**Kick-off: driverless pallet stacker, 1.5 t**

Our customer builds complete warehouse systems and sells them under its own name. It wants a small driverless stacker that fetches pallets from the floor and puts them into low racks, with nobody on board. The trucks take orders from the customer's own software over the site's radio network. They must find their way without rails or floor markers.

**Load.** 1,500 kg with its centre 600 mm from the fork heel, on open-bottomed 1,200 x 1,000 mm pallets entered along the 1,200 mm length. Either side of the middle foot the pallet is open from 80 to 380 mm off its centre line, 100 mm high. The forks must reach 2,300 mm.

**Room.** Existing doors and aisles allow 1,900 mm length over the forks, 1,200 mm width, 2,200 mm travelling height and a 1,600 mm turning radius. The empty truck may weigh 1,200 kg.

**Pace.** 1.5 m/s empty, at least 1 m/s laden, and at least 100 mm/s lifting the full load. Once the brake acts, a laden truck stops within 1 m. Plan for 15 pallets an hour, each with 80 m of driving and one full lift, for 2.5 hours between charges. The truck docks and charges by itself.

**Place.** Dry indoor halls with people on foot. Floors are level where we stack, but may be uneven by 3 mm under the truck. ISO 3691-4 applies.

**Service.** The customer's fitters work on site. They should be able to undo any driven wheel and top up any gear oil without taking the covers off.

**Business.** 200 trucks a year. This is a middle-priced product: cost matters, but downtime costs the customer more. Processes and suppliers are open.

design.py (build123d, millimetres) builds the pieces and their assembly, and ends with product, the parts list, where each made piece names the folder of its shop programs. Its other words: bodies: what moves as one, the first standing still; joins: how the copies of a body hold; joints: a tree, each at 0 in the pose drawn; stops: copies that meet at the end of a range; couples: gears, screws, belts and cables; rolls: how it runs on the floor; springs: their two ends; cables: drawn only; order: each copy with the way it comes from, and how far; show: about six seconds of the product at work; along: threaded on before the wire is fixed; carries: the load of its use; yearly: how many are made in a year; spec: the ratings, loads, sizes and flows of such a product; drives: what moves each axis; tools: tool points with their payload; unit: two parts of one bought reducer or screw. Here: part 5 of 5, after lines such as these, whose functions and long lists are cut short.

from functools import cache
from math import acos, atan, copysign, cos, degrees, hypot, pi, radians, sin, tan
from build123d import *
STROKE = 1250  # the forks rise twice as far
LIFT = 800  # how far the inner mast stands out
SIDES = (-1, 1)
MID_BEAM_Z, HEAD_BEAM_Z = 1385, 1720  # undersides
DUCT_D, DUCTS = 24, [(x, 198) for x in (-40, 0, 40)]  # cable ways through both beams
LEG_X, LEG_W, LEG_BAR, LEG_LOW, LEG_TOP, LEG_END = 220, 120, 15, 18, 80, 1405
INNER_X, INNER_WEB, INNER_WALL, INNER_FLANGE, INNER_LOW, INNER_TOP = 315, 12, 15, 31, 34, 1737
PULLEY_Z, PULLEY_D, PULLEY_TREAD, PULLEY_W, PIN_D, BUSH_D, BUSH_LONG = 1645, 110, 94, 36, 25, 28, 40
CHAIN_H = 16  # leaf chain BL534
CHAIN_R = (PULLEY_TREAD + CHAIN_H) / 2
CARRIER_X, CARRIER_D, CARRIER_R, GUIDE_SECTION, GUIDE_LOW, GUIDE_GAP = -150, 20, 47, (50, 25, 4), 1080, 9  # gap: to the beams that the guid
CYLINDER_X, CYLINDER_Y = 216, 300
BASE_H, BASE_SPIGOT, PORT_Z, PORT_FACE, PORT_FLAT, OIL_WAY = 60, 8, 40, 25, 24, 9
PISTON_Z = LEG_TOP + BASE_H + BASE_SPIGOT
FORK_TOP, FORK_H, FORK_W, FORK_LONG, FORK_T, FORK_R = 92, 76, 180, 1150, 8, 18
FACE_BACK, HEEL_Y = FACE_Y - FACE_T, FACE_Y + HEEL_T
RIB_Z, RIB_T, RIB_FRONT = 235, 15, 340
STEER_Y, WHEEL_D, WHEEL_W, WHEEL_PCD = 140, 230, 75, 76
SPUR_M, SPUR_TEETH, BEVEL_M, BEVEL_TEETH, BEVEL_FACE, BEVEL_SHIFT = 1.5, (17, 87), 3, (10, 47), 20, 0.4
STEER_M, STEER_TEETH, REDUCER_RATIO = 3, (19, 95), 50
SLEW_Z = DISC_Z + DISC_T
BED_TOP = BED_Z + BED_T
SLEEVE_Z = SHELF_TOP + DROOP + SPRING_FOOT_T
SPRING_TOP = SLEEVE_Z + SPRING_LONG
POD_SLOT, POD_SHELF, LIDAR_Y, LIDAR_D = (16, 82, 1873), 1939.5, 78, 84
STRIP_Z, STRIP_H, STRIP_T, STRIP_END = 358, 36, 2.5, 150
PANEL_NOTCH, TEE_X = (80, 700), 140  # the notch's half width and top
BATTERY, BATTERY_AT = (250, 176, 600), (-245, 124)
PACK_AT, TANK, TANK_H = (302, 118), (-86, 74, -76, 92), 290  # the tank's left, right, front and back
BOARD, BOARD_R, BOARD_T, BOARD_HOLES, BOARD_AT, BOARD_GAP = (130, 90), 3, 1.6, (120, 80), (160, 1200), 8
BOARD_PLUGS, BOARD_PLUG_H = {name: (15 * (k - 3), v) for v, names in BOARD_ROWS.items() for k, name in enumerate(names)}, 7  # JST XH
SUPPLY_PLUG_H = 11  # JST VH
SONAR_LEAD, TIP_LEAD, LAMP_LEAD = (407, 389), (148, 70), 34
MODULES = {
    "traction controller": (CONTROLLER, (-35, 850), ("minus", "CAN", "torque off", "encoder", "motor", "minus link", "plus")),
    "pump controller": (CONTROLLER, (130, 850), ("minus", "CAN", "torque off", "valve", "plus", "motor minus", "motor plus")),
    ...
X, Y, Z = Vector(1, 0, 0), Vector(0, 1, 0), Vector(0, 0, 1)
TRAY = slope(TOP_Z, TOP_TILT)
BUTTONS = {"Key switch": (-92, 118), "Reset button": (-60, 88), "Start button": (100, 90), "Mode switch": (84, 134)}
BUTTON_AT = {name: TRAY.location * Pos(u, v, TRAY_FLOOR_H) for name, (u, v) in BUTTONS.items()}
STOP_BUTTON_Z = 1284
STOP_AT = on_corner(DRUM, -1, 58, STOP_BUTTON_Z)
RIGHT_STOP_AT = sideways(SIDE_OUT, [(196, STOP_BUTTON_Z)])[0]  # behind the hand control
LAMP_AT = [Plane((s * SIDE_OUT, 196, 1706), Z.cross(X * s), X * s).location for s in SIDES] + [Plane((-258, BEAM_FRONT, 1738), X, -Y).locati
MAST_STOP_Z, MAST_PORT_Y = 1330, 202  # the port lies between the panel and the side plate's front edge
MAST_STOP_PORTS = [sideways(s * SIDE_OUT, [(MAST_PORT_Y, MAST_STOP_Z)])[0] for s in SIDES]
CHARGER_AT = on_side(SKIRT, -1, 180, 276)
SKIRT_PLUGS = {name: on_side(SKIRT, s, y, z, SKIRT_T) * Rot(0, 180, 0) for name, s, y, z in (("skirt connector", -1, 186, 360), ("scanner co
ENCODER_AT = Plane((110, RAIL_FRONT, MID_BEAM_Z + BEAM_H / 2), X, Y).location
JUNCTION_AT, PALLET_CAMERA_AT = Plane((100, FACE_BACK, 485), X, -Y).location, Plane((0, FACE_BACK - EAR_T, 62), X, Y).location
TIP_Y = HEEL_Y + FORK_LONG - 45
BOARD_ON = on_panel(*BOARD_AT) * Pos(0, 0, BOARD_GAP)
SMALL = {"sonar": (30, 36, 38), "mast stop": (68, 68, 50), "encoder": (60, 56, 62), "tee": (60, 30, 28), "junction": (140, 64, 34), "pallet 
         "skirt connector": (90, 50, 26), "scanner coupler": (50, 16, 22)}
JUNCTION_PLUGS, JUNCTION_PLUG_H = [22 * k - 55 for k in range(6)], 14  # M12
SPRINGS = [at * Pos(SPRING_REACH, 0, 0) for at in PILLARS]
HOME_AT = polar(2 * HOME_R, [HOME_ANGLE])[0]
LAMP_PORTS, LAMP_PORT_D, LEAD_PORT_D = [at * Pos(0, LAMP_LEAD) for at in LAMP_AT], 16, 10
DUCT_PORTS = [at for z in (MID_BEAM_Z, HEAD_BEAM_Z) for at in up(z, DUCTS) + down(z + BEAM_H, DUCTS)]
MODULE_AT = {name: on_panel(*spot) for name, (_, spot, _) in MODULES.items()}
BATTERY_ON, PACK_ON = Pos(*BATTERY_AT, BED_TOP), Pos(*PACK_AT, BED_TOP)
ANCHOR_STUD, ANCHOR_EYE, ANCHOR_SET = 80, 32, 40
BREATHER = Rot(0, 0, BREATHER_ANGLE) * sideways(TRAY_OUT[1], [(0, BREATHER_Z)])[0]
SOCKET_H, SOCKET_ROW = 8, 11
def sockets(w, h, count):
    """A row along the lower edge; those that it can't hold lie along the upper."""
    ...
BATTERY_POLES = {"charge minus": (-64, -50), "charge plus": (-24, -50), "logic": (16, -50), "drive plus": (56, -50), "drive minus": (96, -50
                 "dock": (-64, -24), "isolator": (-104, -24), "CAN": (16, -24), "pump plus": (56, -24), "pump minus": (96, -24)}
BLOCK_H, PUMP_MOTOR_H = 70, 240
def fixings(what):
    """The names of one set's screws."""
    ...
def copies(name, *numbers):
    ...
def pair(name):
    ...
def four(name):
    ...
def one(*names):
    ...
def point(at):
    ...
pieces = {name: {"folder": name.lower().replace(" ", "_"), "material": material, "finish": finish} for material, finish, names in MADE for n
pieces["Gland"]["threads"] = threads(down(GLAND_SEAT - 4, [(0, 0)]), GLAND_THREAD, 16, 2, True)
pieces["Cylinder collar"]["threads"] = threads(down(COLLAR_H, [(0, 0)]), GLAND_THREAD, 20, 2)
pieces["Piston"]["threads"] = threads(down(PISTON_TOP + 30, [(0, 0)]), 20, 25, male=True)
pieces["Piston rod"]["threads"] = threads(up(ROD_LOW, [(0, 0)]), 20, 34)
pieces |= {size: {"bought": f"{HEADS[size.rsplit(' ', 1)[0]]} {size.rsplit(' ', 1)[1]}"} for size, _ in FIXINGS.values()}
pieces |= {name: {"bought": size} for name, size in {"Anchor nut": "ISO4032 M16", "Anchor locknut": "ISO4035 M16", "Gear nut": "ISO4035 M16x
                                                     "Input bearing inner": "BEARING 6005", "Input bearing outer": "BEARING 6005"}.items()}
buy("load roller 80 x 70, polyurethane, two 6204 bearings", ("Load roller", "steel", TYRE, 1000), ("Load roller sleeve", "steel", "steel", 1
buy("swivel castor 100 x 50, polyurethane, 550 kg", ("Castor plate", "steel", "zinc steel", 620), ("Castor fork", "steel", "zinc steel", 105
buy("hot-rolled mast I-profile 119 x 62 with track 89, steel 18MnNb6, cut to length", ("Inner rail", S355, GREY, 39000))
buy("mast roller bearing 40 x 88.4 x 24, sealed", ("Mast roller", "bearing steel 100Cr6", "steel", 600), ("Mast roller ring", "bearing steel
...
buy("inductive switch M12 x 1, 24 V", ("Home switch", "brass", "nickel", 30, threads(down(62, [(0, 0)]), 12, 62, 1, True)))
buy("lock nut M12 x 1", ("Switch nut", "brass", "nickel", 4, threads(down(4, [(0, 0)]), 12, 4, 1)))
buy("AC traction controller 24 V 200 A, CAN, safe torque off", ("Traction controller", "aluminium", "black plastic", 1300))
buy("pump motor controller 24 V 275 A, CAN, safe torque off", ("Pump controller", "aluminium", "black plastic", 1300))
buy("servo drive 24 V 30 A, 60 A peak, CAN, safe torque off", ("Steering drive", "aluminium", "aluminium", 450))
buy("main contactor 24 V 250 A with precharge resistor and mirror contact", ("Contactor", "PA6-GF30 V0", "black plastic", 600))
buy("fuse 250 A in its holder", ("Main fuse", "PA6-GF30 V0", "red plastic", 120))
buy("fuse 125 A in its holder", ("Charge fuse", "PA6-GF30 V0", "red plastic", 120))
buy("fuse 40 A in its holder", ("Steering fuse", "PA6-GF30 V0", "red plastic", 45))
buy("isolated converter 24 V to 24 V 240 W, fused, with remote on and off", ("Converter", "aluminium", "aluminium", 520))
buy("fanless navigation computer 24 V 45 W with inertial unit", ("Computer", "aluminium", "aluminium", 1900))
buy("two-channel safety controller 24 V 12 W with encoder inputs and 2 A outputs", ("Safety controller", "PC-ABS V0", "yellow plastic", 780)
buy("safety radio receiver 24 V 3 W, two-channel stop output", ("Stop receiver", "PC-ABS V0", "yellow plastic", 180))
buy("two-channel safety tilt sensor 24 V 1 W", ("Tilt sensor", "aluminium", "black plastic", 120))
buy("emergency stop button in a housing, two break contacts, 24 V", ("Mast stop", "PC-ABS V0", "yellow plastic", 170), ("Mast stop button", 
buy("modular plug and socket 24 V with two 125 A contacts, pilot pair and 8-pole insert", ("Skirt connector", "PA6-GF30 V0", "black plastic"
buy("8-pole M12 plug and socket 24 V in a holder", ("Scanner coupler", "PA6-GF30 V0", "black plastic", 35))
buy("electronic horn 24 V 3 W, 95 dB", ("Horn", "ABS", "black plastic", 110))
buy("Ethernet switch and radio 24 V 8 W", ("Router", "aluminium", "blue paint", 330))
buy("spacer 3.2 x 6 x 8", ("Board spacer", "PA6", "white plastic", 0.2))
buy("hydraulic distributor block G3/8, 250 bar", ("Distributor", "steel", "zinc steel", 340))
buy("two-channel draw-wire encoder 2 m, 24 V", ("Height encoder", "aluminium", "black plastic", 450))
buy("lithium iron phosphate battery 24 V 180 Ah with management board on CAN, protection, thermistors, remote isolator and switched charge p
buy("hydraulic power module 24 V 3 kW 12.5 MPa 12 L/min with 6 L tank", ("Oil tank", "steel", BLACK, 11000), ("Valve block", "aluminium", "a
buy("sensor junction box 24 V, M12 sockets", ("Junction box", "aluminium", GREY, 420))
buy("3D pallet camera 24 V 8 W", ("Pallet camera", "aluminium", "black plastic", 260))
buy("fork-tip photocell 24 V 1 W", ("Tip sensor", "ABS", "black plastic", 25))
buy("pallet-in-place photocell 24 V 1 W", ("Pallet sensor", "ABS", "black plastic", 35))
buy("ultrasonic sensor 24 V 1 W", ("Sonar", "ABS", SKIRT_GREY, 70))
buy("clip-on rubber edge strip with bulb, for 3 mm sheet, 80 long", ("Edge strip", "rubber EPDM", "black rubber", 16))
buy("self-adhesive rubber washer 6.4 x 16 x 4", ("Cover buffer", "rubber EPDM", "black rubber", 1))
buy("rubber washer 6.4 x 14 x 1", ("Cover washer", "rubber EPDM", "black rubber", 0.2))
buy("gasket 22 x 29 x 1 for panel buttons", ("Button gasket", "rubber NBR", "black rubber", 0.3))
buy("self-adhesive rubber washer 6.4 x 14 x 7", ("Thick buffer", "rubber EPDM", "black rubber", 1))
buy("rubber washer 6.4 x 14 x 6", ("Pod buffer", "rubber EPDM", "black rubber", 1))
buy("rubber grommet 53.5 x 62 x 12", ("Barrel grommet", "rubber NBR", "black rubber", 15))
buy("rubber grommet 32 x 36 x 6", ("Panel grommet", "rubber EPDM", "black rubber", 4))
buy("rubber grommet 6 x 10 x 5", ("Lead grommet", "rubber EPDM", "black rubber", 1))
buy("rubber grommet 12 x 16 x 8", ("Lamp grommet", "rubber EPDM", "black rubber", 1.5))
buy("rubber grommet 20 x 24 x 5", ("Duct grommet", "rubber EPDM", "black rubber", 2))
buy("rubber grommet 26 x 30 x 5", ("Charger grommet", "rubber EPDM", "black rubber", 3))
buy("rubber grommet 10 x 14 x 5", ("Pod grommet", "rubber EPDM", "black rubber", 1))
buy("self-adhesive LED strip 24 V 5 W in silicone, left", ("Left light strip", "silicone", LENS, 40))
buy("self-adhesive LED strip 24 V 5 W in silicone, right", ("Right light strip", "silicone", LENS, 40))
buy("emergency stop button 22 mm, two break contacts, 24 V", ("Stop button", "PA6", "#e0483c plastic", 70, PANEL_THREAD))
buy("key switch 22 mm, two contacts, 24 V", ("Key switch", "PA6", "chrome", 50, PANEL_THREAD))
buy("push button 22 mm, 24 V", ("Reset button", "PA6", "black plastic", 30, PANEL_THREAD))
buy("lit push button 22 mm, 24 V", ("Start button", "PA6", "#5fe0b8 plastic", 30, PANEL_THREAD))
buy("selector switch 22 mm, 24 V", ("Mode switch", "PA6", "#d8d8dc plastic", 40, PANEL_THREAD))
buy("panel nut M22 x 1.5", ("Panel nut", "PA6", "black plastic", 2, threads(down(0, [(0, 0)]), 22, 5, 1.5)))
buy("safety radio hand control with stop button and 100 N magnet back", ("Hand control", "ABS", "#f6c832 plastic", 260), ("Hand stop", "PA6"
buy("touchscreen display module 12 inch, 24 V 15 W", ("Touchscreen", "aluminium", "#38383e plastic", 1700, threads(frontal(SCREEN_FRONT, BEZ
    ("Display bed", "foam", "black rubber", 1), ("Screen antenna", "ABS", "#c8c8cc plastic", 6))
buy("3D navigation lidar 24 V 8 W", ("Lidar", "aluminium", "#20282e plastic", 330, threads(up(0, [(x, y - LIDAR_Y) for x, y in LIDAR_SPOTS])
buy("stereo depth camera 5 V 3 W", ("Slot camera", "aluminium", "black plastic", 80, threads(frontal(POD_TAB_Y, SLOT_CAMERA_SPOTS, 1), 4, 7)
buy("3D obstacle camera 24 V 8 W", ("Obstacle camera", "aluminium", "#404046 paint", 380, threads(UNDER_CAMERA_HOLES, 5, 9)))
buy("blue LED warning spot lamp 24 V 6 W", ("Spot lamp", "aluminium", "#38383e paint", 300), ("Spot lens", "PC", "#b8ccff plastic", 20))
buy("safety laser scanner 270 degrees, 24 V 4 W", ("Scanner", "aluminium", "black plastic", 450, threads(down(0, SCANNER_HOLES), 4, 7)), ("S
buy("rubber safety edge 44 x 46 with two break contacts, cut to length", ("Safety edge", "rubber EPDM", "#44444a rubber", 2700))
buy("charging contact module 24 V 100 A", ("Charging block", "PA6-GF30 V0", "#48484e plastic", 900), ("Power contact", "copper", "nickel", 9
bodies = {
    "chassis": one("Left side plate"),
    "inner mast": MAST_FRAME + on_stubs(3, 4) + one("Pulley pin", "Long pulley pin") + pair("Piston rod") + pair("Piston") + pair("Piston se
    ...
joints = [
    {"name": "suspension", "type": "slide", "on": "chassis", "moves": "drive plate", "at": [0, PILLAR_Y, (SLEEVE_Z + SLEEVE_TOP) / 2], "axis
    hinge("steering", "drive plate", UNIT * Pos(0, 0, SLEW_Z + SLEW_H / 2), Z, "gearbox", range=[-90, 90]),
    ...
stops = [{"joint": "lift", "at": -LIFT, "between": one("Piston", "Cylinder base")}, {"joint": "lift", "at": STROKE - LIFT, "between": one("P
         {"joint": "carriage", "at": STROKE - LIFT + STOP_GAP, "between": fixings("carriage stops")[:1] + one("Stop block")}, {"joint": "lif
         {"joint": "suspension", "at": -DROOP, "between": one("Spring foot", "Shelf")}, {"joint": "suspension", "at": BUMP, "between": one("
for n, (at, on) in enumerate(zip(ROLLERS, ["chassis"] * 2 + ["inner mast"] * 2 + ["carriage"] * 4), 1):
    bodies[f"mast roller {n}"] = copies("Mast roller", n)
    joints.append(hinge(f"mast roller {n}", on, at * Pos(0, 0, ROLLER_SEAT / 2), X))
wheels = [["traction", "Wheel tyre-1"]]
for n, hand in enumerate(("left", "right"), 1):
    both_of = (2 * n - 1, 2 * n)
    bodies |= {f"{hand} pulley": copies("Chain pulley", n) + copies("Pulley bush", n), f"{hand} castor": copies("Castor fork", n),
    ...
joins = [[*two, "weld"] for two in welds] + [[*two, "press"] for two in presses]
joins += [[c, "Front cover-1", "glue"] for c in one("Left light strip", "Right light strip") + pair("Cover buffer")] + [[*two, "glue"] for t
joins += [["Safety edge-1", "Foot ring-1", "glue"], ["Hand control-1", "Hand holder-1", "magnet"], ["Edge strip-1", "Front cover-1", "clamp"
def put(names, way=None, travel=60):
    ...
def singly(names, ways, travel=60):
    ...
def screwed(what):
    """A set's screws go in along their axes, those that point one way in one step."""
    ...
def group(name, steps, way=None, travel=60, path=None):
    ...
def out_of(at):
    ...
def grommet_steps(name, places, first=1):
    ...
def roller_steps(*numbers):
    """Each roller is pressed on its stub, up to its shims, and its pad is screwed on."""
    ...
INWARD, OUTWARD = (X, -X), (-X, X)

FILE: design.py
chassis_steps = [
    put(one("Mid beam")), *singly(one("Left side plate", "Right side plate"), OUTWARD), put(one("Head beam"), -Y), *singly(pair("Outer rail"), (Y, Y), 130), put(pair("Anchor plate") + one("Carrier bracket"), -Z), put(pair("Screen post"), -Y, 100),
    put(copies("Panel tab", *range(1, 7)), -Y), *singly(pair("Vent plate"), INWARD), put(pair("Bulkhead"), -Y, 140), *singly(pair("Inner leg bar"), INWARD), put(pair("Outer leg bar"), Z, 80), put(pair("Leg roof"), Z), put(pair("Leg sole"), -Z, 15),
    put(pair("Leg tip"), Y), put(pair("Leg stay"), Y), put(one("Cross plate"), Y), put(pair("Shelf"), -Y, 260), put(one("Battery tray"), -Y, 360), put(one("Foot ring"), -Y, 240), put(four("Skirt lug"), Y),
    *grommet_steps("Lead grommet", LAMP_PORTS[2:]), *grommet_steps("Lamp grommet", LAMP_PORTS[:2] + MAST_STOP_PORTS), *grommet_steps("Duct grommet", DUCT_PORTS)]
skirt_steps = [put(one("Skirt")), *grommet_steps("Charger grommet", [CHARGER_AT]), *singly(one("Skirt connector", "Scanner coupler"), INWARD), *screwed("skirt plugs")]
running_gear, castor_steps, sleeve_steps = [], [], [put(one("Drive plate"))]
for n, side in enumerate(SIDES, 1):
    a, b = 2 * n - 1, 2 * n
    running_gear += group(f"bogie {n}", [put(copies("Bogie plate", a)), put(copies("Roller axle", a, b), X, 100), *[put(copies("Load roller", k) + copies("Load roller sleeve", k), X, 100) for k in (a, b)], put(copies("Bogie plate", b), X)],
                          path=[[0, 15, 0], [0, 0, 90]])
    running_gear += [put(copies("Bogie pin", n), X * side, 130)]
    castor_steps += [put([f"{name}-{n}" for name in ("Castor plate", "Castor fork", "Castor wheel")], -Z, 160)]
    sleeve_steps += group(f"sleeve {n}", [put(copies("Pillar sleeve", n)), *singly(copies("Pillar bush", a, b), (-Z, Z), 45), put(copies("Spring foot", n), -Z, 20), put(fixings("spring feet")[4 * n - 4:4 * n], -Z, 34)], -Z)
suspension_steps = [
    *group("drive plate", [*sleeve_steps, *screwed("sleeves")], -Y, 340), put(pair("Pillar"), Z, 270), put(pair("Pillar washer"), -Z, 10), *screwed("pillars"),
    put(pair("Spring post"), Z, 260), *screwed("spring posts"), put(pair("Drive spring"), Z, 230), put(pair("Spring cap"), Z, 80), *screwed("spring caps")]
gearbox_steps = [
    put(one("Gearbox housing")), put(one("Axle seal"), X, 100), put(one("Crown shim"), X, 100), put(one("Axle bearing cone", "Axle bearing cup"), X, 100), put(one("Wheel axle"), -X, 130),
    *[{"put": [c], "path": [[0, 0, 8 * s], [80, 0, 0]]} for c, s in zip(pair("Axle key"), SIDES)],
    put(one("Crown wheel"), X, 90), put(one("Axle nut"), X, 70), put(one("Support washer"), X, 30), put(one("End bearing cone", "End bearing cup"), X),
    *group("side cover", [put(one("Side cover")), put(one("Bearing shim"), -X, 25), put(one("Cover O-ring"), -X, 20)], X), *screwed("side cover"), *singly(pair("Oil plug"), OUTWARD, 15), put(one("Breather"), out_of(BREATHER), 15),
    *group("layshaft", [put(one("Bevel pinion")), put(one("Pinion shim"), Z, 100), put(one("Pinion bearing cone", "Pinion bearing cup"), Z, 100), put(one("Gear key"), X, 15)], Z, 140), put(one("Bearing retainer"), Z), *screwed("retainer"),
    put(one("Spur gear"), Z), put(one("Gear nut"), Z, 20), put(pair("Dowel"), Z, 20),
    *group("gearbox lid", [put(one("Gearbox lid")), put(one("Input bearing inner", "Input bearing outer"), Z, 20), put(one("Input pinion"), -Z, 70)], Z), *screwed("gearbox lid"),
    *group("steering gear", [put(one("Steering gear")), put(one("Input seal"), Z, 30)], Z), put(one("Slewing inner ring", "Slewing outer ring"), Z), *screwed("inner ring"),
    *group("wheel", [put(one("Wheel hub", "Wheel tyre"))], -X, 120), *screwed("wheel")]
# The gearbox goes in from below, with the chassis on stands; the motors go in from above.
drive_steps = [
    *group("gearbox", gearbox_steps, -Z, 370), *screwed("outer ring"),
    *group("steering motor", [put(one("Steering reducer", "Steering output", "Steering servo", "Steering rotor")), put(one("Steering pinion"), -Z, 30), put(one("Pinion washer"), -Z, 10), *screwed("steering pinion")], Z, 120), *screwed("reducer"),
    put(one("Traction motor", "Traction rotor", "Traction brake", "Traction encoder"), Z, 100), put(fixings("traction motor"), Z, 340),
    put(one("Home switch"), Z, 90), put(one("Switch nut"), Z, 40)]
cylinder_steps = []
for n in (1, 2):
    cylinder_steps += group(f"cylinder {n}", [
        put(copies("Barrel", n)), put(copies("Cylinder base", n), -Z, 20), put(copies("Cylinder collar", n), Z, 20), put(copies("Barrel grommet", n), -Z, 1320),
        *group(f"rod {n}", [put(copies("Piston rod", n)), put(copies("Piston", n), -Z, 40), {"put": copies("Piston guide strip", n), "in_place": "wound"}, put(copies("Piston seal", n), -Z, 20)], Z, 650),
        *group(f"gland {n}", [put(copies("Gland", n)), {"put": copies("Rod guide strip", n), "in_place": "wound"}, put(copies("Rod seal", n), Z, 30), put(copies("Wiper", n), Z, 15), put(copies("Gland O-ring", n), -Z, 20)], Z, 880)], Z, 1330)
mast_steps = [
    put(one("Mast head")), put(one("Head bar"), -Z), *singly(pair("Inner rail"), OUTWARD), put(one("Mast tie") + pair("Stop block"), Y), put(four("Yoke cheek"), -Z), put(pair("Yoke foot"), -Z), put(one("Carrier guide"), -Z),
    *singly(pair("Low stub"), OUTWARD), *roller_steps(3, 4)]
carriage_steps = [
    put(one("Carriage plate")), put(pair("Carriage arm"), -Y), put(one("Anchor rib"), -Y, 150), put(pair("Heel plate"), Y),
    *[step for n in (1, 2) for step in group(f"fork {n}", [put(copies("Fork", n)), put(copies("Fork bar", 2 * n - 1, 2 * n) + copies("Nose cheek", 2 * n - 1, 2 * n), -Z, 80)], Y)],
    put(pair("Carriage stub"), -X), put(copies("Carriage stub", 3, 4), X), *roller_steps(5, 6, 7, 8),
    *group("backrest", [put(one("Backrest bar")), *singly(pair("Backrest post"), OUTWARD)], Y), *screwed("backrest"), put(one("Backrest screen"), Z, 480), *screwed("backrest screen"),
    put(one("Junction box", "Pallet camera", "Pallet sensor"), -Y), *screwed("carriage boxes"), put(pair("Tip sensor"), -Z), *screwed("tip sensors")]
# With the inner mast a little way out, the top rollers go into its tracks from the side, over the side plates, and down to their seats.
top_roller_steps = [step for n, side in enumerate(SIDES, 1) for step in group(f"top roller {n}", [put(copies("Roller stub", n)), *roller_steps(n)], path=[[0, 0, 180], [side * 90, 0, 0]])]


def anchor_steps(n):
    return [*group(f"anchor {n}", [put(copies("Chain anchor", n)), put(copies("Anchor locknut", n), -Z)], Z), put(copies("Anchor nut", n), -Z, 35)]


panel_steps = [
    put(one("Electrical panel")), put(copies("Panel grommet", 1, 2, 3), -Y, 15), put(one("Traction controller", "Pump controller", "Steering drive", "Steering fuse", "Charge fuse", "Converter", "Computer", "Safety controller", "Router", "Stop receiver", "Tilt sensor"), -Y),
    put(pair("Contactor") + pair("Main fuse"), -Y), *screwed("modules"), put(four("Board spacer"), -Y), put(one("IO board"), -Y), *screwed("board"), put(one("Distributor", "Horn"), Y), *screwed("panel back"),
    put(pair("Deck arm"), -Y), *screwed("deck arms")]
pod_steps = [
    put(one("Pod bracket")), put(one("Pod grommet"), Z, 15), put(one("Lidar", "Lidar cap"), Z), *screwed("lidar"), put(one("Slot camera"), -Y), *screwed("slot camera"), put(one("Camera yoke"), -Z), *screwed("camera yoke"), put(one("Obstacle camera"), -Z), *screwed("obstacle camera")]
deck_steps = [put(one("Deck")), put(copies("Button gasket", 1), out_of(STOP_AT)), put(copies("Button gasket", 2, 3, 4, 5), TRAY.z_dir),
              put(one("Stop button"), out_of(STOP_AT)), put(copies("Panel nut", 1), -out_of(STOP_AT), 45), put(one(*BUTTONS), TRAY.z_dir), put(copies("Panel nut", 2, 3, 4, 5), -TRAY.z_dir, 45)]
order = [
    *chassis_steps, put(one("Screen back"), Y, 140), *screwed("screen back"), *running_gear, *screwed("bogie pins"),
    *suspension_steps, *castor_steps, *screwed("castors"), *drive_steps, put(one("Hatch"), Y), *screwed("hatch"),
    *cylinder_steps, *screwed("cylinder feet"), *[{"put": [c], "path": [[0, -15.5, 0], [0, 0, 320], point(way * 100), [0, 250, 0]]} for c, way in zip(pair("Burst valve"), INWARD)],
    put(pair("Chain anchor"), Z, 90), put(pair("Anchor nut"), -Z, 75), put(pair("Anchor locknut"), -Z), put(one("Height encoder"), Y), *screwed("encoder"),
    *group("inner mast", mast_steps, Z, 1600), *screwed("piston rods"),
    *top_roller_steps, *screwed("top stubs"),
    *group("carriage", [*carriage_steps, *anchor_steps(3), *anchor_steps(4)], Z, 950), *screwed("carriage stops"),
    *[step for n in (1, 2) for step in group(f"pulley {n}", [put(copies("Chain pulley", n)), put(copies("Pulley bush", n), X)], -Y, 130)],
    {"put": one("Carrier pulley"), "path": [[0, 12, 0], [110, 0, 0], [0, -300, 0]]}, *singly(one("Long pulley pin", "Pulley pin"), INWARD, 135), *screwed("pulley pins"),
    *group("panel", panel_steps, path=[[0, -90, 0], [0, 0, 250], [0, -200, 0]]), *screwed("panel"),
    put(copies("Button gasket", 6), X), put(copies("Stop button", 2), X), put(copies("Panel nut", 6), -X, 40),
    {"put": one("Oil tank", "Valve block", "Pump motor"), "path": [[0, 0, 8], [0, -260, 0]]}, *screwed("power pack"), {"put": one("Battery"), "path": [[0, 0, 8], [0, -270, 0]]}, *screwed("battery"), *screwed("lugs"),
    *group("skirt", skirt_steps, -Y, 340), *screwed("skirt"), {"put": one("Safety edge"), "in_place": "wound"},
    *[step for n, side in enumerate(SIDES, 1) for step in group(f"hood {n}", [put(copies("Scanner hood", n)), put(copies("Hood lid", n), Z), put(copies("Lid tab", n), Z), put(copies("Scanner", n) + copies("Scanner window", n), -Z, 130),
                                                                              put(fixings("scanners")[2 * n - 2:2 * n], Z, 12)], Vector(side, -0.1, 0), 110)], *screwed("hoods"),
    put(one("Charging block") + pair("Power contact") + pair("Signal contact"), -X), *screwed("charging block"), *singly(pair("Sonar"), OUTWARD), *screwed("sonars"),
    *[put(copies("Mast stop", n) + copies("Mast stop button", n), way) for n, way in enumerate(OUTWARD, 1)], *screwed("mast stops"),
    put(one("Fascia strip"), -Y), *screwed("fascia"),
    *group("screen", [put(one("Screen housing")), put(one("Touchscreen", "Display", "Display bed", "Screen antenna"), -Y), *screwed("touchscreen")], -Y), *screwed("screen housing"),
    *group("pod bracket", pod_steps, -Y, 80), *screwed("pod bracket"), put(copies("Thick buffer", 3, 4) + pair("Pod buffer"), Z, 20), put(one("Pod"), Z, 260), put(copies("Cover washer", 7, 8, 9, 10), Z, 20), *screwed("pod"),
    *[put(copies("Spot lamp", n) + copies("Spot lens", n), out_of(at)) for n, at in enumerate(LAMP_AT, 1)], *screwed("lamps"),
    *group("front cover", [put(one("Front cover")), *singly(pair("Cover buffer"), INWARD, 20), put(one("Edge strip"), Z, 15), *singly(one("Left light strip", "Right light strip"), (Vector(-1, -1, 0), Vector(1, -1, 0)))], -Y, 330),
    *singly(four("Cover washer"), OUTWARD * 2, 20), *screwed("cover foot"), *screwed("cover top"), *screwed("strips"),
    *singly(pair("Thick buffer"), OUTWARD, 20), *group("deck", deck_steps, -Y, 260), *singly(copies("Cover washer", 5, 6), OUTWARD, 20), *screwed("deck"), put(copies("Cover washer", 11, 12), TRAY.z_dir, 20), *screwed("tray"),
    put(one("Hand holder"), Z), *screwed("hand holder"), put(one("Hand control", "Hand stop"), -Y, 40),
]


# ================================================================ cables, chains and hoses
def cable(d, finish, *legs):
    """Each leg is a body and the corners of the way on it; they are rounded to three diameters."""
    through = []
    for body, corners in legs:
        p = [Vector(*c) for c in corners]
        ways = [(b - a).normalized() for a, b in zip(p, p[1:])]
        spots = [(p[0], ways[0])]
        for at, a, b in zip(p[1:], ways, ways[1:]):
            half, radius = radians(a.get_angle(b)) / 2, 3.2 * d
            if half > 0.01:
                spots += [(at - a * radius * tan(half), a), (at + (b - a).normalized() * radius * (1 / cos(half) - 1), (a + b).normalized()), (at + b * radius * tan(half), b)]
        through += [[body, point(at), point(way)] for at, way in [*spots, (p[-1], ways[-1])]]
    return {"d": d, "finish": finish, "through": through}


def lead(d, *corners, finish="black rubber", on="chassis"):
    return cable(d, finish, (on, corners))


def sprung(way):
    """A lead to the drive unit, whose travel its longest level stretch takes up."""
    spots = way["through"] if way["through"][0][1][2] > way["through"][-1][1][2] else way["through"][::-1]
    runs = [Vector(*b[1]) - Vector(*a[1]) for a, b in zip(spots, spots[1:])]
    for spot in spots[1 + max(range(len(runs)), key=lambda k: runs[k].length * (abs(runs[k].Z) < 0.1)):]:
        spot[0] = "drive plate"
    return way


def aboard(d, *corners):
    """A lead on the carriage."""
    return lead(d, *[(x, y, z + 2 * LIFT) for x, y, z in corners], on="carriage")


def reeved(d, finish, x, r, fixed, moving):
    """From the outer mast, over a pulley on the inner one, down to the carriage."""
    arc = [["inner mast", point(Vector(x, CYLINDER_Y, PULLEY_Z + LIFT) - Y.rotate(Axis.X, -a) * r), point(Z.rotate(Axis.X, -a))] for a in range(0, 181, 30)]
    return {"d": d, "finish": finish, "through": [["chassis", [x, CYLINDER_Y - r, fixed], point(Z)], *arc, ["carriage", [x, CYLINDER_Y + r, moving + 2 * LIFT], point(-Z)]]}


def spliced(first, last):
    """One lead, which runs inside the cable carrier."""
    over = reeved(first["d"], first["finish"], first["through"][-1][1][0], CARRIER_R, MID_BEAM_Z, RIB_Z + RIB_T)
    return first | {"through": first["through"] + over["through"][1:-1] + last["through"]}


def plug(name, socket, y):
    """The two corners of a lead that leaves a socket of a unit on the panel, as far as the layer y."""
    if name == "board":
        at = (BOARD_ON * Pos(*BOARD_PLUGS[socket], BOARD_T + (SUPPLY_PLUG_H if socket == "POWER" else BOARD_PLUG_H))).position
    else:
        (w, h, deep), _, names = MODULES[name]
        at = (MODULE_AT[name] * Pos(*sockets(w, h, len(names))[names.index(socket)], deep + SOCKET_H)).position
    return [tuple(at), (at.X, y, at.Z)]


def patch(d, a, b, y, finish="black rubber"):
    """A lead between two sockets; it runs level, then upright."""
    start, end = plug(*a, y), plug(*b, y)
    elbow = [(end[1][0], y, start[1][2])] * (min(abs(end[1][k] - start[1][k]) for k in (0, 2)) > 6.4 * d)
    return lead(d, *start, *elbow, *end[::-1], finish=finish)


def into(z, name, socket, y):
    """The end of a lead that arrives level at height z."""
    end = plug(name, socket, y)
    return [(end[0][0], y, z), *end[::-1]]


def pole(name, z):
    at = (BATTERY_ON * Pos(*BATTERY_POLES[name], BATTERY[2] + 14)).position
    return [tuple(at), (at.X, at.Y, z)]


def hanging(k, z):
    """The two corners of a lead that leaves socket k of the junction box, as far as the height z."""
    _, h, deep = SMALL["junction"]
    at = (JUNCTION_AT * Pos(JUNCTION_PLUGS[k], -h / 2 - JUNCTION_PLUG_H, deep / 2)).position
    return [tuple(at), (at.X, at.Y, z)]


def riser(side, y, z, x, low):
    """Up from the skirt, past the nose of the side plate and along the battery or tank."""
    return [(side * x, y, low), (side * 381, y, 450), (side * 381, y, z)]


def contact_of(name, end, z):
    """Where a lead at height z meets the front (-1) or back (1) end of a plug on the skirt."""
    at = max(((SKIRT_PLUGS[name] * Pos(s * SMALL[name][0] / 2, 0, 15)).position for s in SIDES), key=lambda p: p.Y * end)
    return at.X, at.Y, z


def behind(at):
    return [tuple((at * Pos(0, 0, -deep)).position) for deep in (38, 64)]


def upstairs(name, socket, y, x, z, duct_y=DUCTS[0][1]):
    """From a socket up through the beams' ducts."""
    start = plug(name, socket, y)
    return [*start, (start[1][0], y, z), (x, y, z)][:4 if abs(x - start[1][0]) > 40 else 3] + [(x, duct_y, z)]


# Power rails, 24 V from the battery, each with its own pair of 35 mm2, a 250 A fuse and a 250 A contactor: drive, 95 A and 260 A peak; pump, 210 A for 21 s.
# The key's first contact closes the isolator in the battery, so that the truck is made dead from outside; its second starts the converter.
# Logic rail, 24 V, 10 A, from the battery's own fused plug through the converter. Leads are tied to frame and panel; ties, lugs and hose ends are left out
# Charging, 100 A, through a 125 A fuse. The signal pair goes to the battery, which closes its charge port only while the dock bridges the pair, and reports its state over CAN.
#   traction motor 24 V, 200 A peak     traction controller    three-core 16 mm2; encoder on a lead of its own
#   pump motor 24 V, 210 A              pump controller        two of 35 mm2; lowering valve 1 A on its own lead
#   steering servo 24 V, 60 A peak      steering drive         behind its 40 A fuse; hybrid cable with the encoder; home switch
#   left, right and radio stop          safety controller      two channels in each; the radio's receiver is fed on the same lead, and also trips when it loses the hand control
#   mast stops                          left and right stop    each in series with the body's stop on its side, on both channels
#   reset, mode, scanners, edge         safety controller      two channels in each; so have wheel speed, steering angle, mast height and tilt; fork tips and pallet sensor share a lead
#   brake 1.2 A, both contactors        safety controller      a trip opens the contactors, whose mirror contacts it reads, takes the torque off all three drives, and drops brake and valve
#   lidar, cameras                      switch, with PoE       screen, slot camera and three CAN lines on the computer
#   lamps, strips, horn, start, sonars  IO board               1.4 A; also oil pressure, whose fall tells of forks that hang on a rack, and ends the lowering
# The safety controller switches the scanners' fields by speed and angle. Forks first, or with the forks over 200 up, it allows 0.3 m/s and 0.5 m/s2, and the horn sounds.
# Unless the pallet sensor reports clear forks, it allows 1.2 m/s. Past 1 degree of sideways tilt with the forks over 200 up, it stops the truck and takes the pump's torque off; the lowering valve stays live.
RED, DATA, SAFE, HOSE, HOSE_Y = "red rubber", "#3c8a5c rubber", "yellow rubber", 12, CYLINDER_Y - PORT_FACE - 18
CHAIN_END, UP_Y, DOWN_Y = ANCHOR_EYE + 6, CYLINDER_Y - CARRIER_R, CYLINDER_Y + CARRIER_R + 4
VALVE_Z, TERMINAL_Z = BED_TOP + TANK_H + BLOCK_H / 2, BED_TOP + TANK_H + BLOCK_H + PUMP_MOTOR_H + 14
SKIRT_LEADS = {"dock": 340, "minus": 351, "plus": 364, "scanner": 378}  # their heights in the skirt connector
WIRE_AT = (ENCODER_AT * Pos(0, -SMALL["encoder"][1] / 2, 40)).position
cables = [
    *[reeved(CHAIN_H, "blackened steel", s * CYLINDER_X, CHAIN_R, MID_BEAM_Z + CHAIN_END, RIB_Z + RIB_T + ANCHOR_SET + CHAIN_END) for s in SIDES],  # leaf chains BL534, drawn round
    reeved(CARRIER_D, "black plastic", CARRIER_X, CARRIER_R, MID_BEAM_Z, RIB_Z + RIB_T),
    {"d": 1, "finish": "steel", "through": [["chassis", point(WIRE_AT), point(Z)], ["inner mast", [WIRE_AT.X, WIRE_AT.Y, INNER_TOP + LIFT], point(Z)]]},  # draw wire, 284 to 1534 out
    # hoses
    lead(HOSE, (220, 152, VALVE_Z), (TEE_X, 152, VALVE_Z), (TEE_X, 152, 626), (TEE_X, 236, 626), (TEE_X, 236, 535)),
    *[lead(HOSE, (TEE_X + s * 16, 236, 505), (TEE_X + s * 16, 236, z), (s * CYLINDER_X, HOSE_Y, 432), (s * CYLINDER_X, HOSE_Y, 142)) for s, z in ((-1, 450), (1, 472))],
    # drive rail
    lead(10, *pole("drive plus", 1085), *plug("drive fuse", "in", 74)[::-1], finish=RED),
    patch(10, ("drive fuse", "out"), ("drive contactor", "in"), 108, RED),
    patch(10, ("drive contactor", "out"), ("traction controller", "plus"), 80, RED),
    lead(10, *pole("drive minus", 1058), *into(1058, "traction controller", "minus", 74)),
    sprung(lead(14, *plug("traction controller", "motor", 22), (-19, 22, 690), (0, 56, 650), (0, 58, 598), finish="orange rubber")),
    sprung(lead(5, *plug("traction controller", "encoder", 70), (-35, 70, 728), (-14, 128, 716), (-14, 128, 688), finish=DATA)),
    patch(8, ("drive contactor", "branch"), ("steering fuse", "in"), 108, RED),
    patch(8, ("steering fuse", "out"), ("steering drive", "plus"), 134, RED),
    patch(8, ("steering drive", "minus"), ("traction controller", "minus link"), 120),
    sprung(lead(8, *plug("steering drive", "motor", 44), (-25.5, 44, 900), (110, 44, 900), (104, -6, 660), (114, -6, 593), (133, 24, 593), finish="orange rubber")),
    sprung(lead(4, *plug("steering drive", "home", 53), *[(HOME_AT[0], STEER_Y + HOME_AT[1], z) for z in (900, SLEW_Z + 76)])),
    # pump rail
    lead(10, *pole("pump plus", 1150), *into(1150, "pump fuse", "in", 100), finish=RED),
    patch(10, ("pump fuse", "out"), ("pump contactor", "in"), 88, RED),
    patch(10, ("pump contactor", "out"), ("pump controller", "plus"), 110, RED),
    lead(10, *pole("pump minus", 1070), *into(1070, "pump controller", "minus", 100)),
    lead(10, *plug("pump controller", "motor minus", 96), (163, 96, 1060), (270, 102, 1060), (270, 102, TERMINAL_Z)),
    lead(10, *plug("pump controller", "motor plus", 116), (229, 116, 900), (229, 116, 1058), (294, 116, 1058), (294, 116, TERMINAL_Z), finish=RED),
    lead(5, *plug("pump controller", "valve", 88), (130, 88, VALVE_Z), (184, 88, VALVE_Z)),
    # on the skirt: from charging block and scanners to its two plugs
    *[lead(10, (-446.2, 158, z), (-410, 158, z), (-420, y, z), (-428, y, SKIRT_LEADS[core]), contact_of("skirt connector", 1, SKIRT_LEADS[core]), finish=finish)
      for core, y, z, finish in (("minus", 264, 282, "black rubber"), ("plus", 277, 270, RED))],
    lead(4, (-446.6, 168, 276), (-432, 168, 276), (-428, 168, 305), (-430, 250, 305), (-428, 250, SKIRT_LEADS["dock"]), contact_of("skirt connector", 1, SKIRT_LEADS["dock"])),
    *[lead(6, (s * 432, 81, 180), (s * 410, 81, 180), (s * 416, y, 180), (s * 428, y, z), contact_of(name, 1, z), finish=SAFE) for s, name, y, z in ((-1, "skirt connector", 289, SKIRT_LEADS["scanner"]), (1, "scanner coupler", 236, 372))],
    # charging
    lead(10, contact_of("skirt connector", -1, SKIRT_LEADS["plus"]), *riser(-1, 72, 1073, 410, SKIRT_LEADS["plus"]), *plug("charge fuse", "in", 72)[::-1], finish=RED),
    lead(10, *plug("charge fuse", "out", 74), pole("charge plus", 0)[0], finish=RED),
    lead(10, contact_of("skirt connector", -1, SKIRT_LEADS["minus"]), *riser(-1, 61, 1060, 403, SKIRT_LEADS["minus"]), *pole("charge minus", 1060)[::-1]),
    lead(4, contact_of("skirt connector", -1, SKIRT_LEADS["dock"]), (-398, 48, SKIRT_LEADS["dock"]), (-375, 48, 450), (-375, 48, 1046), *pole("dock", 1046)[::-1]),  # signal contacts
    # logic supply and buses
    lead(6, *pole("logic", 1180), *into(1180, "converter", "in", 74)),
    patch(5, ("converter", "computer"), ("computer", "supply"), 26),
    patch(5, ("converter", "safety"), ("safety controller", "supply"), 40),
    patch(5, ("router", "supply"), ("converter", "router"), 146),
    patch(5, ("board", "POWER"), ("converter", "board"), 146),
    patch(5, ("safety controller", "CAN"), ("computer", "drive CAN"), 118, DATA),
    patch(5, ("safety controller", "drive CAN"), ("steering drive", "CAN"), 112, DATA),
    patch(5, ("steering drive", "CAN"), ("traction controller", "CAN"), 134, DATA),
    lead(5, *plug("traction controller", "CAN", 134), (-68, 134, 742), *into(742, "pump controller", "CAN", 134), finish=DATA),
    lead(5, *pole("CAN", 1115), *plug("computer", "battery CAN", 100)[::-1], finish=DATA),
    patch(5, ("board", "CAN"), ("computer", "board CAN"), 106, DATA),
    patch(5, ("router", "computer"), ("computer", "Ethernet"), 108, DATA),
    # stop circuit: inputs
    lead(6, *behind(STOP_AT), (-290, 96, 1240), *into(1240, "safety controller", "left stop", 96)),
    lead(6, *behind(RIGHT_STOP_AT), (336, 132, STOP_BUTTON_Z), (300, 104, 1252), *into(1252, "safety controller", "right stop", 104)),
    lead(5, *behind(STOP_AT * Pos(0, 6)), (-289, 122, MAST_STOP_Z), (-289, MAST_PORT_Y, MAST_STOP_Z), (-418, MAST_PORT_Y, MAST_STOP_Z), (-418, 261, MAST_STOP_Z)),
    lead(5, (362, MAST_PORT_Y, STOP_BUTTON_Z), (336, MAST_PORT_Y, STOP_BUTTON_Z), (336, MAST_PORT_Y, MAST_STOP_Z), (418, MAST_PORT_Y, MAST_STOP_Z), (418, 261, MAST_STOP_Z)),
    patch(4, ("tilt sensor", "safety"), ("safety controller", "tilt"), 120, SAFE),
    patch(5, ("stop receiver", "safety"), ("safety controller", "radio stop"), 84, SAFE),
    *[lead(6, contact_of(name, -1, low), *riser(s, 81, z, 412, low), (s * 330, y, z), *into(z, "safety controller", socket, y), finish=SAFE)
      for s, name, low, socket, y, z in ((-1, "skirt connector", SKIRT_LEADS["scanner"], "left scanner", 54, 1084), (1, "scanner coupler", 372, "right scanner", 48, 1140))],
    lead(4, (490, 70, 68), (397, 70, 68), *riser(1, 70, 1062, 397, 372), (330, 42, 1062), *into(1062, "safety controller", "edge", 42), finish=SAFE),
    sprung(lead(5, (14, 128, 688), (14, 128, 715), (36, 90, 745), (36, 90, 1034), *into(1034, "safety controller", "speed", 90), finish=SAFE)),
    sprung(lead(5, (153, 64, 638), (153, 64, 680), (120, 60, 730), (120, 60, 960), *into(960, "safety controller", "angle", 60), finish=SAFE)),
    lead(5, (110, 246, 1397), (110, 246, 1335), (110, 116, 1335), (110, 116, 1240), *into(1240, "safety controller", "height", 116), finish=SAFE),
    # stop circuit: outputs
    *[patch(5, ("safety controller", output), unit, y, SAFE) for output, unit, y in (
        ("drive coil", ("drive contactor", "coil"), 54), ("pump coil", ("pump contactor", "coil"), 120), ("traction off", ("traction controller", "torque off"), 38),
        ("steering off", ("steering drive", "torque off"), 46), ("pump off", ("pump controller", "torque off"), 88))],
    sprung(lead(5, *plug("safety controller", "brake", 62), (-5, 62, 880), (6, 98, 830), (6, 98, 656), finish=SAFE)),
    # IO board, and the switches on the deck
    *[lead(3, (s * 445.5, STRIP_END - 14, 390), (s * 418, STRIP_END - 14, 390), *riser(s, 88, z, 414, 390), *into(z, "board", socket, 88)) for s, socket, z in ((-1, "STRIP_L", 1128), (1, "STRIP_R", 1104))],
    *[lead(4, (s * SONAR_LEAD[0], 306, SONAR_LEAD[1]), *riser(s, 94, z, *SONAR_LEAD), (s * 330, 66, z), *into(z, "board", socket, 66))
      for s, socket, z in ((-1, "SONAR_L", 1106), (1, "SONAR_R", 1062))],
    lead(4, (332, 42, VALVE_Z + 10), (332, 42, VALVE_Z + 47), (300, 30, 1000), (160, 30, 1000), *plug("board", "OIL", 30)[::-1]),
    *[lead(4, *behind(at), (at.position.X, y, z), *into(z, *socket, y))
      for at, socket, y, z in zip(BUTTON_AT.values(), (("converter", "key"), ("safety controller", "reset"), ("board", "START"), ("safety controller", "mode")), (94, 100, 126, 120), (1276, 1244, 1261, 1260))],
    lead(4, *behind(BUTTON_AT["Key switch"] * Pos(-6, 0)), (-112, 80, 1258), (-200, 80, 1258), (-349, 80, 1200), *pole("isolator", 1150)[::-1]),
    lead(4, (35, 236, 1235), (98, 236, 1235), (98, 236, 1335), (98, 186, 1335), (160, 186, 1290), *plug("board", "HORN", 180)[::-1]),
    *[lead(4, *upstairs("board", socket, y, x, z, duct), (x, duct, 1740), (s * 418, duct, 1740), (s * 418, duct, 1712)) for socket, y, x, z, duct, s in (("LAMP_L", 152, -45, 1344, 199, -1), ("LAMP_R", 170, 40, 1358, 198, 1))],
    lead(4, *upstairs("board", "LAMP_M", 160, -40, 1352, 192), (-40, 192, 1772), (-220, 205, 1772), (-258, 205, 1772), (-258, 160, 1772), (-258, 160, 1744)),
    # screen and pod
    lead(6, *upstairs("computer", "screen", 120, -35, 1250, 202)[:3], (-120, 146, 1318), (-35, 146, 1318), (-35, 202, 1318), (-35, 202, 1520), (-35, 174, 1520), finish=DATA),
    lead(5, *upstairs("computer", "camera", 122, 0, 1232, 192)[:3], (-120, 154, 1308), (0, 154, 1310), (0, 192, 1326), (0, 192, 1830), (-14, 90, 1830), (0, 70, 1795), (0, 20, 1795), (0, 20, 1827), finish=DATA),
    lead(6, *upstairs("router", "lidar", 136, -4, 1334, 202), (-4, 202, 1866), (0, LIDAR_Y + 18, 1866), (0, LIDAR_Y + 18, POD_SHELF), finish=DATA),
    lead(6, *upstairs("router", "camera", 136, 5, 1334, 202), (5, 202, 1848), (0, 120, 1848), (0, 120, 1716), (0, 80, 1716), finish=DATA),
    # carriage
    *[spliced(lead(d, *start, (x, 176, z), (x, 304, z), (CARRIER_X + s * 4, 304, z), (CARRIER_X + s * 4, UP_Y, z), (CARRIER_X + s * 4, UP_Y, MID_BEAM_Z), finish=finish),
              aboard(d, (CARRIER_X + s * 4, DOWN_Y, RIB_Z + RIB_T), (CARRIER_X + s * 4, DOWN_Y, 200 + s * 6), (-100 - s * 4, 358, 200 + s * 6), (-100 - s * 4, 358, 330 + s * 6), *hanging(k, 330 + s * 6)[::-1]))
      for d, finish, start, x, z, s, k in ((7, DATA, [*plug("router", "carriage", 116), (-45, 116, 1328)], -81, 1330, -1, 1), (6, SAFE, [*plug("safety controller", "carriage", 80), (-64.5, 80, 1290)], -89, 1340, 1, 0))],
    aboard(6, *hanging(2, 305), (0, 362, 305), (0, 362, 215), (0, 381.5, 165), (0, 381.5, 83)),
    aboard(4, *hanging(4, 300), (96, 362, 270), (96, 362, 215), (80, 382.5, 175), (80, 382.5, 139)),
    *[aboard(4, *hanging(k, z), (s * 102, 368, z), (s * 102, 368, 215), (s * TIP_LEAD[0], 381, 165), (s * TIP_LEAD[0], 381, TIP_LEAD[1]), (s * TIP_LEAD[0], LEG_END + 14, TIP_LEAD[1]), (s * LEG_X, LEG_END + 30, 76), (s * LEG_X, TIP_Y - 17, 76))
      for s, k, z in ((-1, 3, 290), (1, 5, 272))],
]
product = {
    "name": "Driverless pallet stacker, 1.5 t",
    "yearly": 200,

    "pieces": pieces,
    "bodies": bodies,
    "joins": joins,
    "joints": joints,
    "stops": stops,
    "couples": [
        {"follows": "carriage", "drive": "lift", "ratio": 1, "cable": True},  # two leaf chains over pulleys
        {"follows": "steering pinion", "drive": "steering", "ratio": -STEER_TEETH[1] / STEER_TEETH[0], "between": one("Steering pinion", "Steering gear")},
        {"follows": "steering rotor", "drive": "steering pinion", "ratio": REDUCER_RATIO, "between": one("Steering rotor", "Steering output"), "unit": True},
        {"follows": "layshaft", "drive": "traction", "ratio": BEVEL_TEETH[1] / BEVEL_TEETH[0], "between": one("Bevel pinion", "Crown wheel")},
        {"follows": "traction rotor", "drive": "layshaft", "ratio": -SPUR_TEETH[1] / SPUR_TEETH[0], "between": one("Input pinion", "Spur gear")},
    ],
    "springs": [{"copy": f"Drive spring-{n}", "from": ["drive plate", point(at * Pos(0, 0, SLEEVE_Z))], "to": ["chassis", point(at * Pos(0, 0, SPRING_TOP))]} for n, at in enumerate(SPRINGS, 1)],
    "rolls": {"along": point(Y), "wheels": wheels, "driven_by": "traction"},
    "drives": [
        {"joint": "traction", "by": one("Traction motor", "Traction rotor"), "rated": 106, "peak": 320, "speed": 745, "brake": True, "with": "steering"},  # 4.8 N m through 24:1; 1.5 m/s
        # the brake stops the empty truck at 2.4 m/s2; with the forks up to 200 high its load rollers would lift at 3.2
        {"joint": "steering", "by": one("Steering servo", "Steering rotor"), "rated": 250, "peak": 500, "speed": 60},  # 1.27 N m through 50:1 and 5:1
        {"joint": "lift", "by": one("Barrel", "Piston"), "rated": 38000, "peak": 43000, "speed": 58, "brake": True},  # 110 and 125 bar, 12 L/min, on both pistons; its brake is a check valve
    ],
    "tools": [{"on": "Fork-1", "at": [0, HEEL_Y + 600, FORK_TOP + 2 * LIFT], "payload_kg": 1500}],
    "carries": [{"on": pair("Fork"), "newtons": 14700}],  # laden at full lift it tips sideways at 4.3 degrees, a slope of 7.5%: it stacks on level floors only
    "cables": cables,
    "order": order,
    "show": [{"move": {"lift": -LIFT}, "seconds": 1.5}, {"move": {"traction": -300}, "seconds": 1}, {"move": {"lift": STROKE - LIFT}, "seconds": 2}, {"move": {"traction": 0, "lift": 0}, "seconds": 1.5},
             {"move": {"steering": 75}, "seconds": 0.7}, {"move": {"steering": 0}, "seconds": 0.7}],
    "spec": {"grams": 1000000, "volts": 24,
             "work": [{"drive": "lift", "by": "fluid", "out": "carriage", "travel": STROKE, "newtons": 2 * 14700, "rated": 38000}],  # the load rises twice as far as the carriage in its mast
             "loads": [{"in": barrel, "bar": 125} for barrel in pair("Barrel")],
             "flows": [{"of": "hydraulic oil", "bar": 125, "in": [s * CYLINDER_X, HOSE_Y, LEG_TOP + PORT_Z + 19], "out": [s * CYLINDER_X, CYLINDER_Y, PISTON_Z + 20], "bore": 6} for s in SIDES]},
}
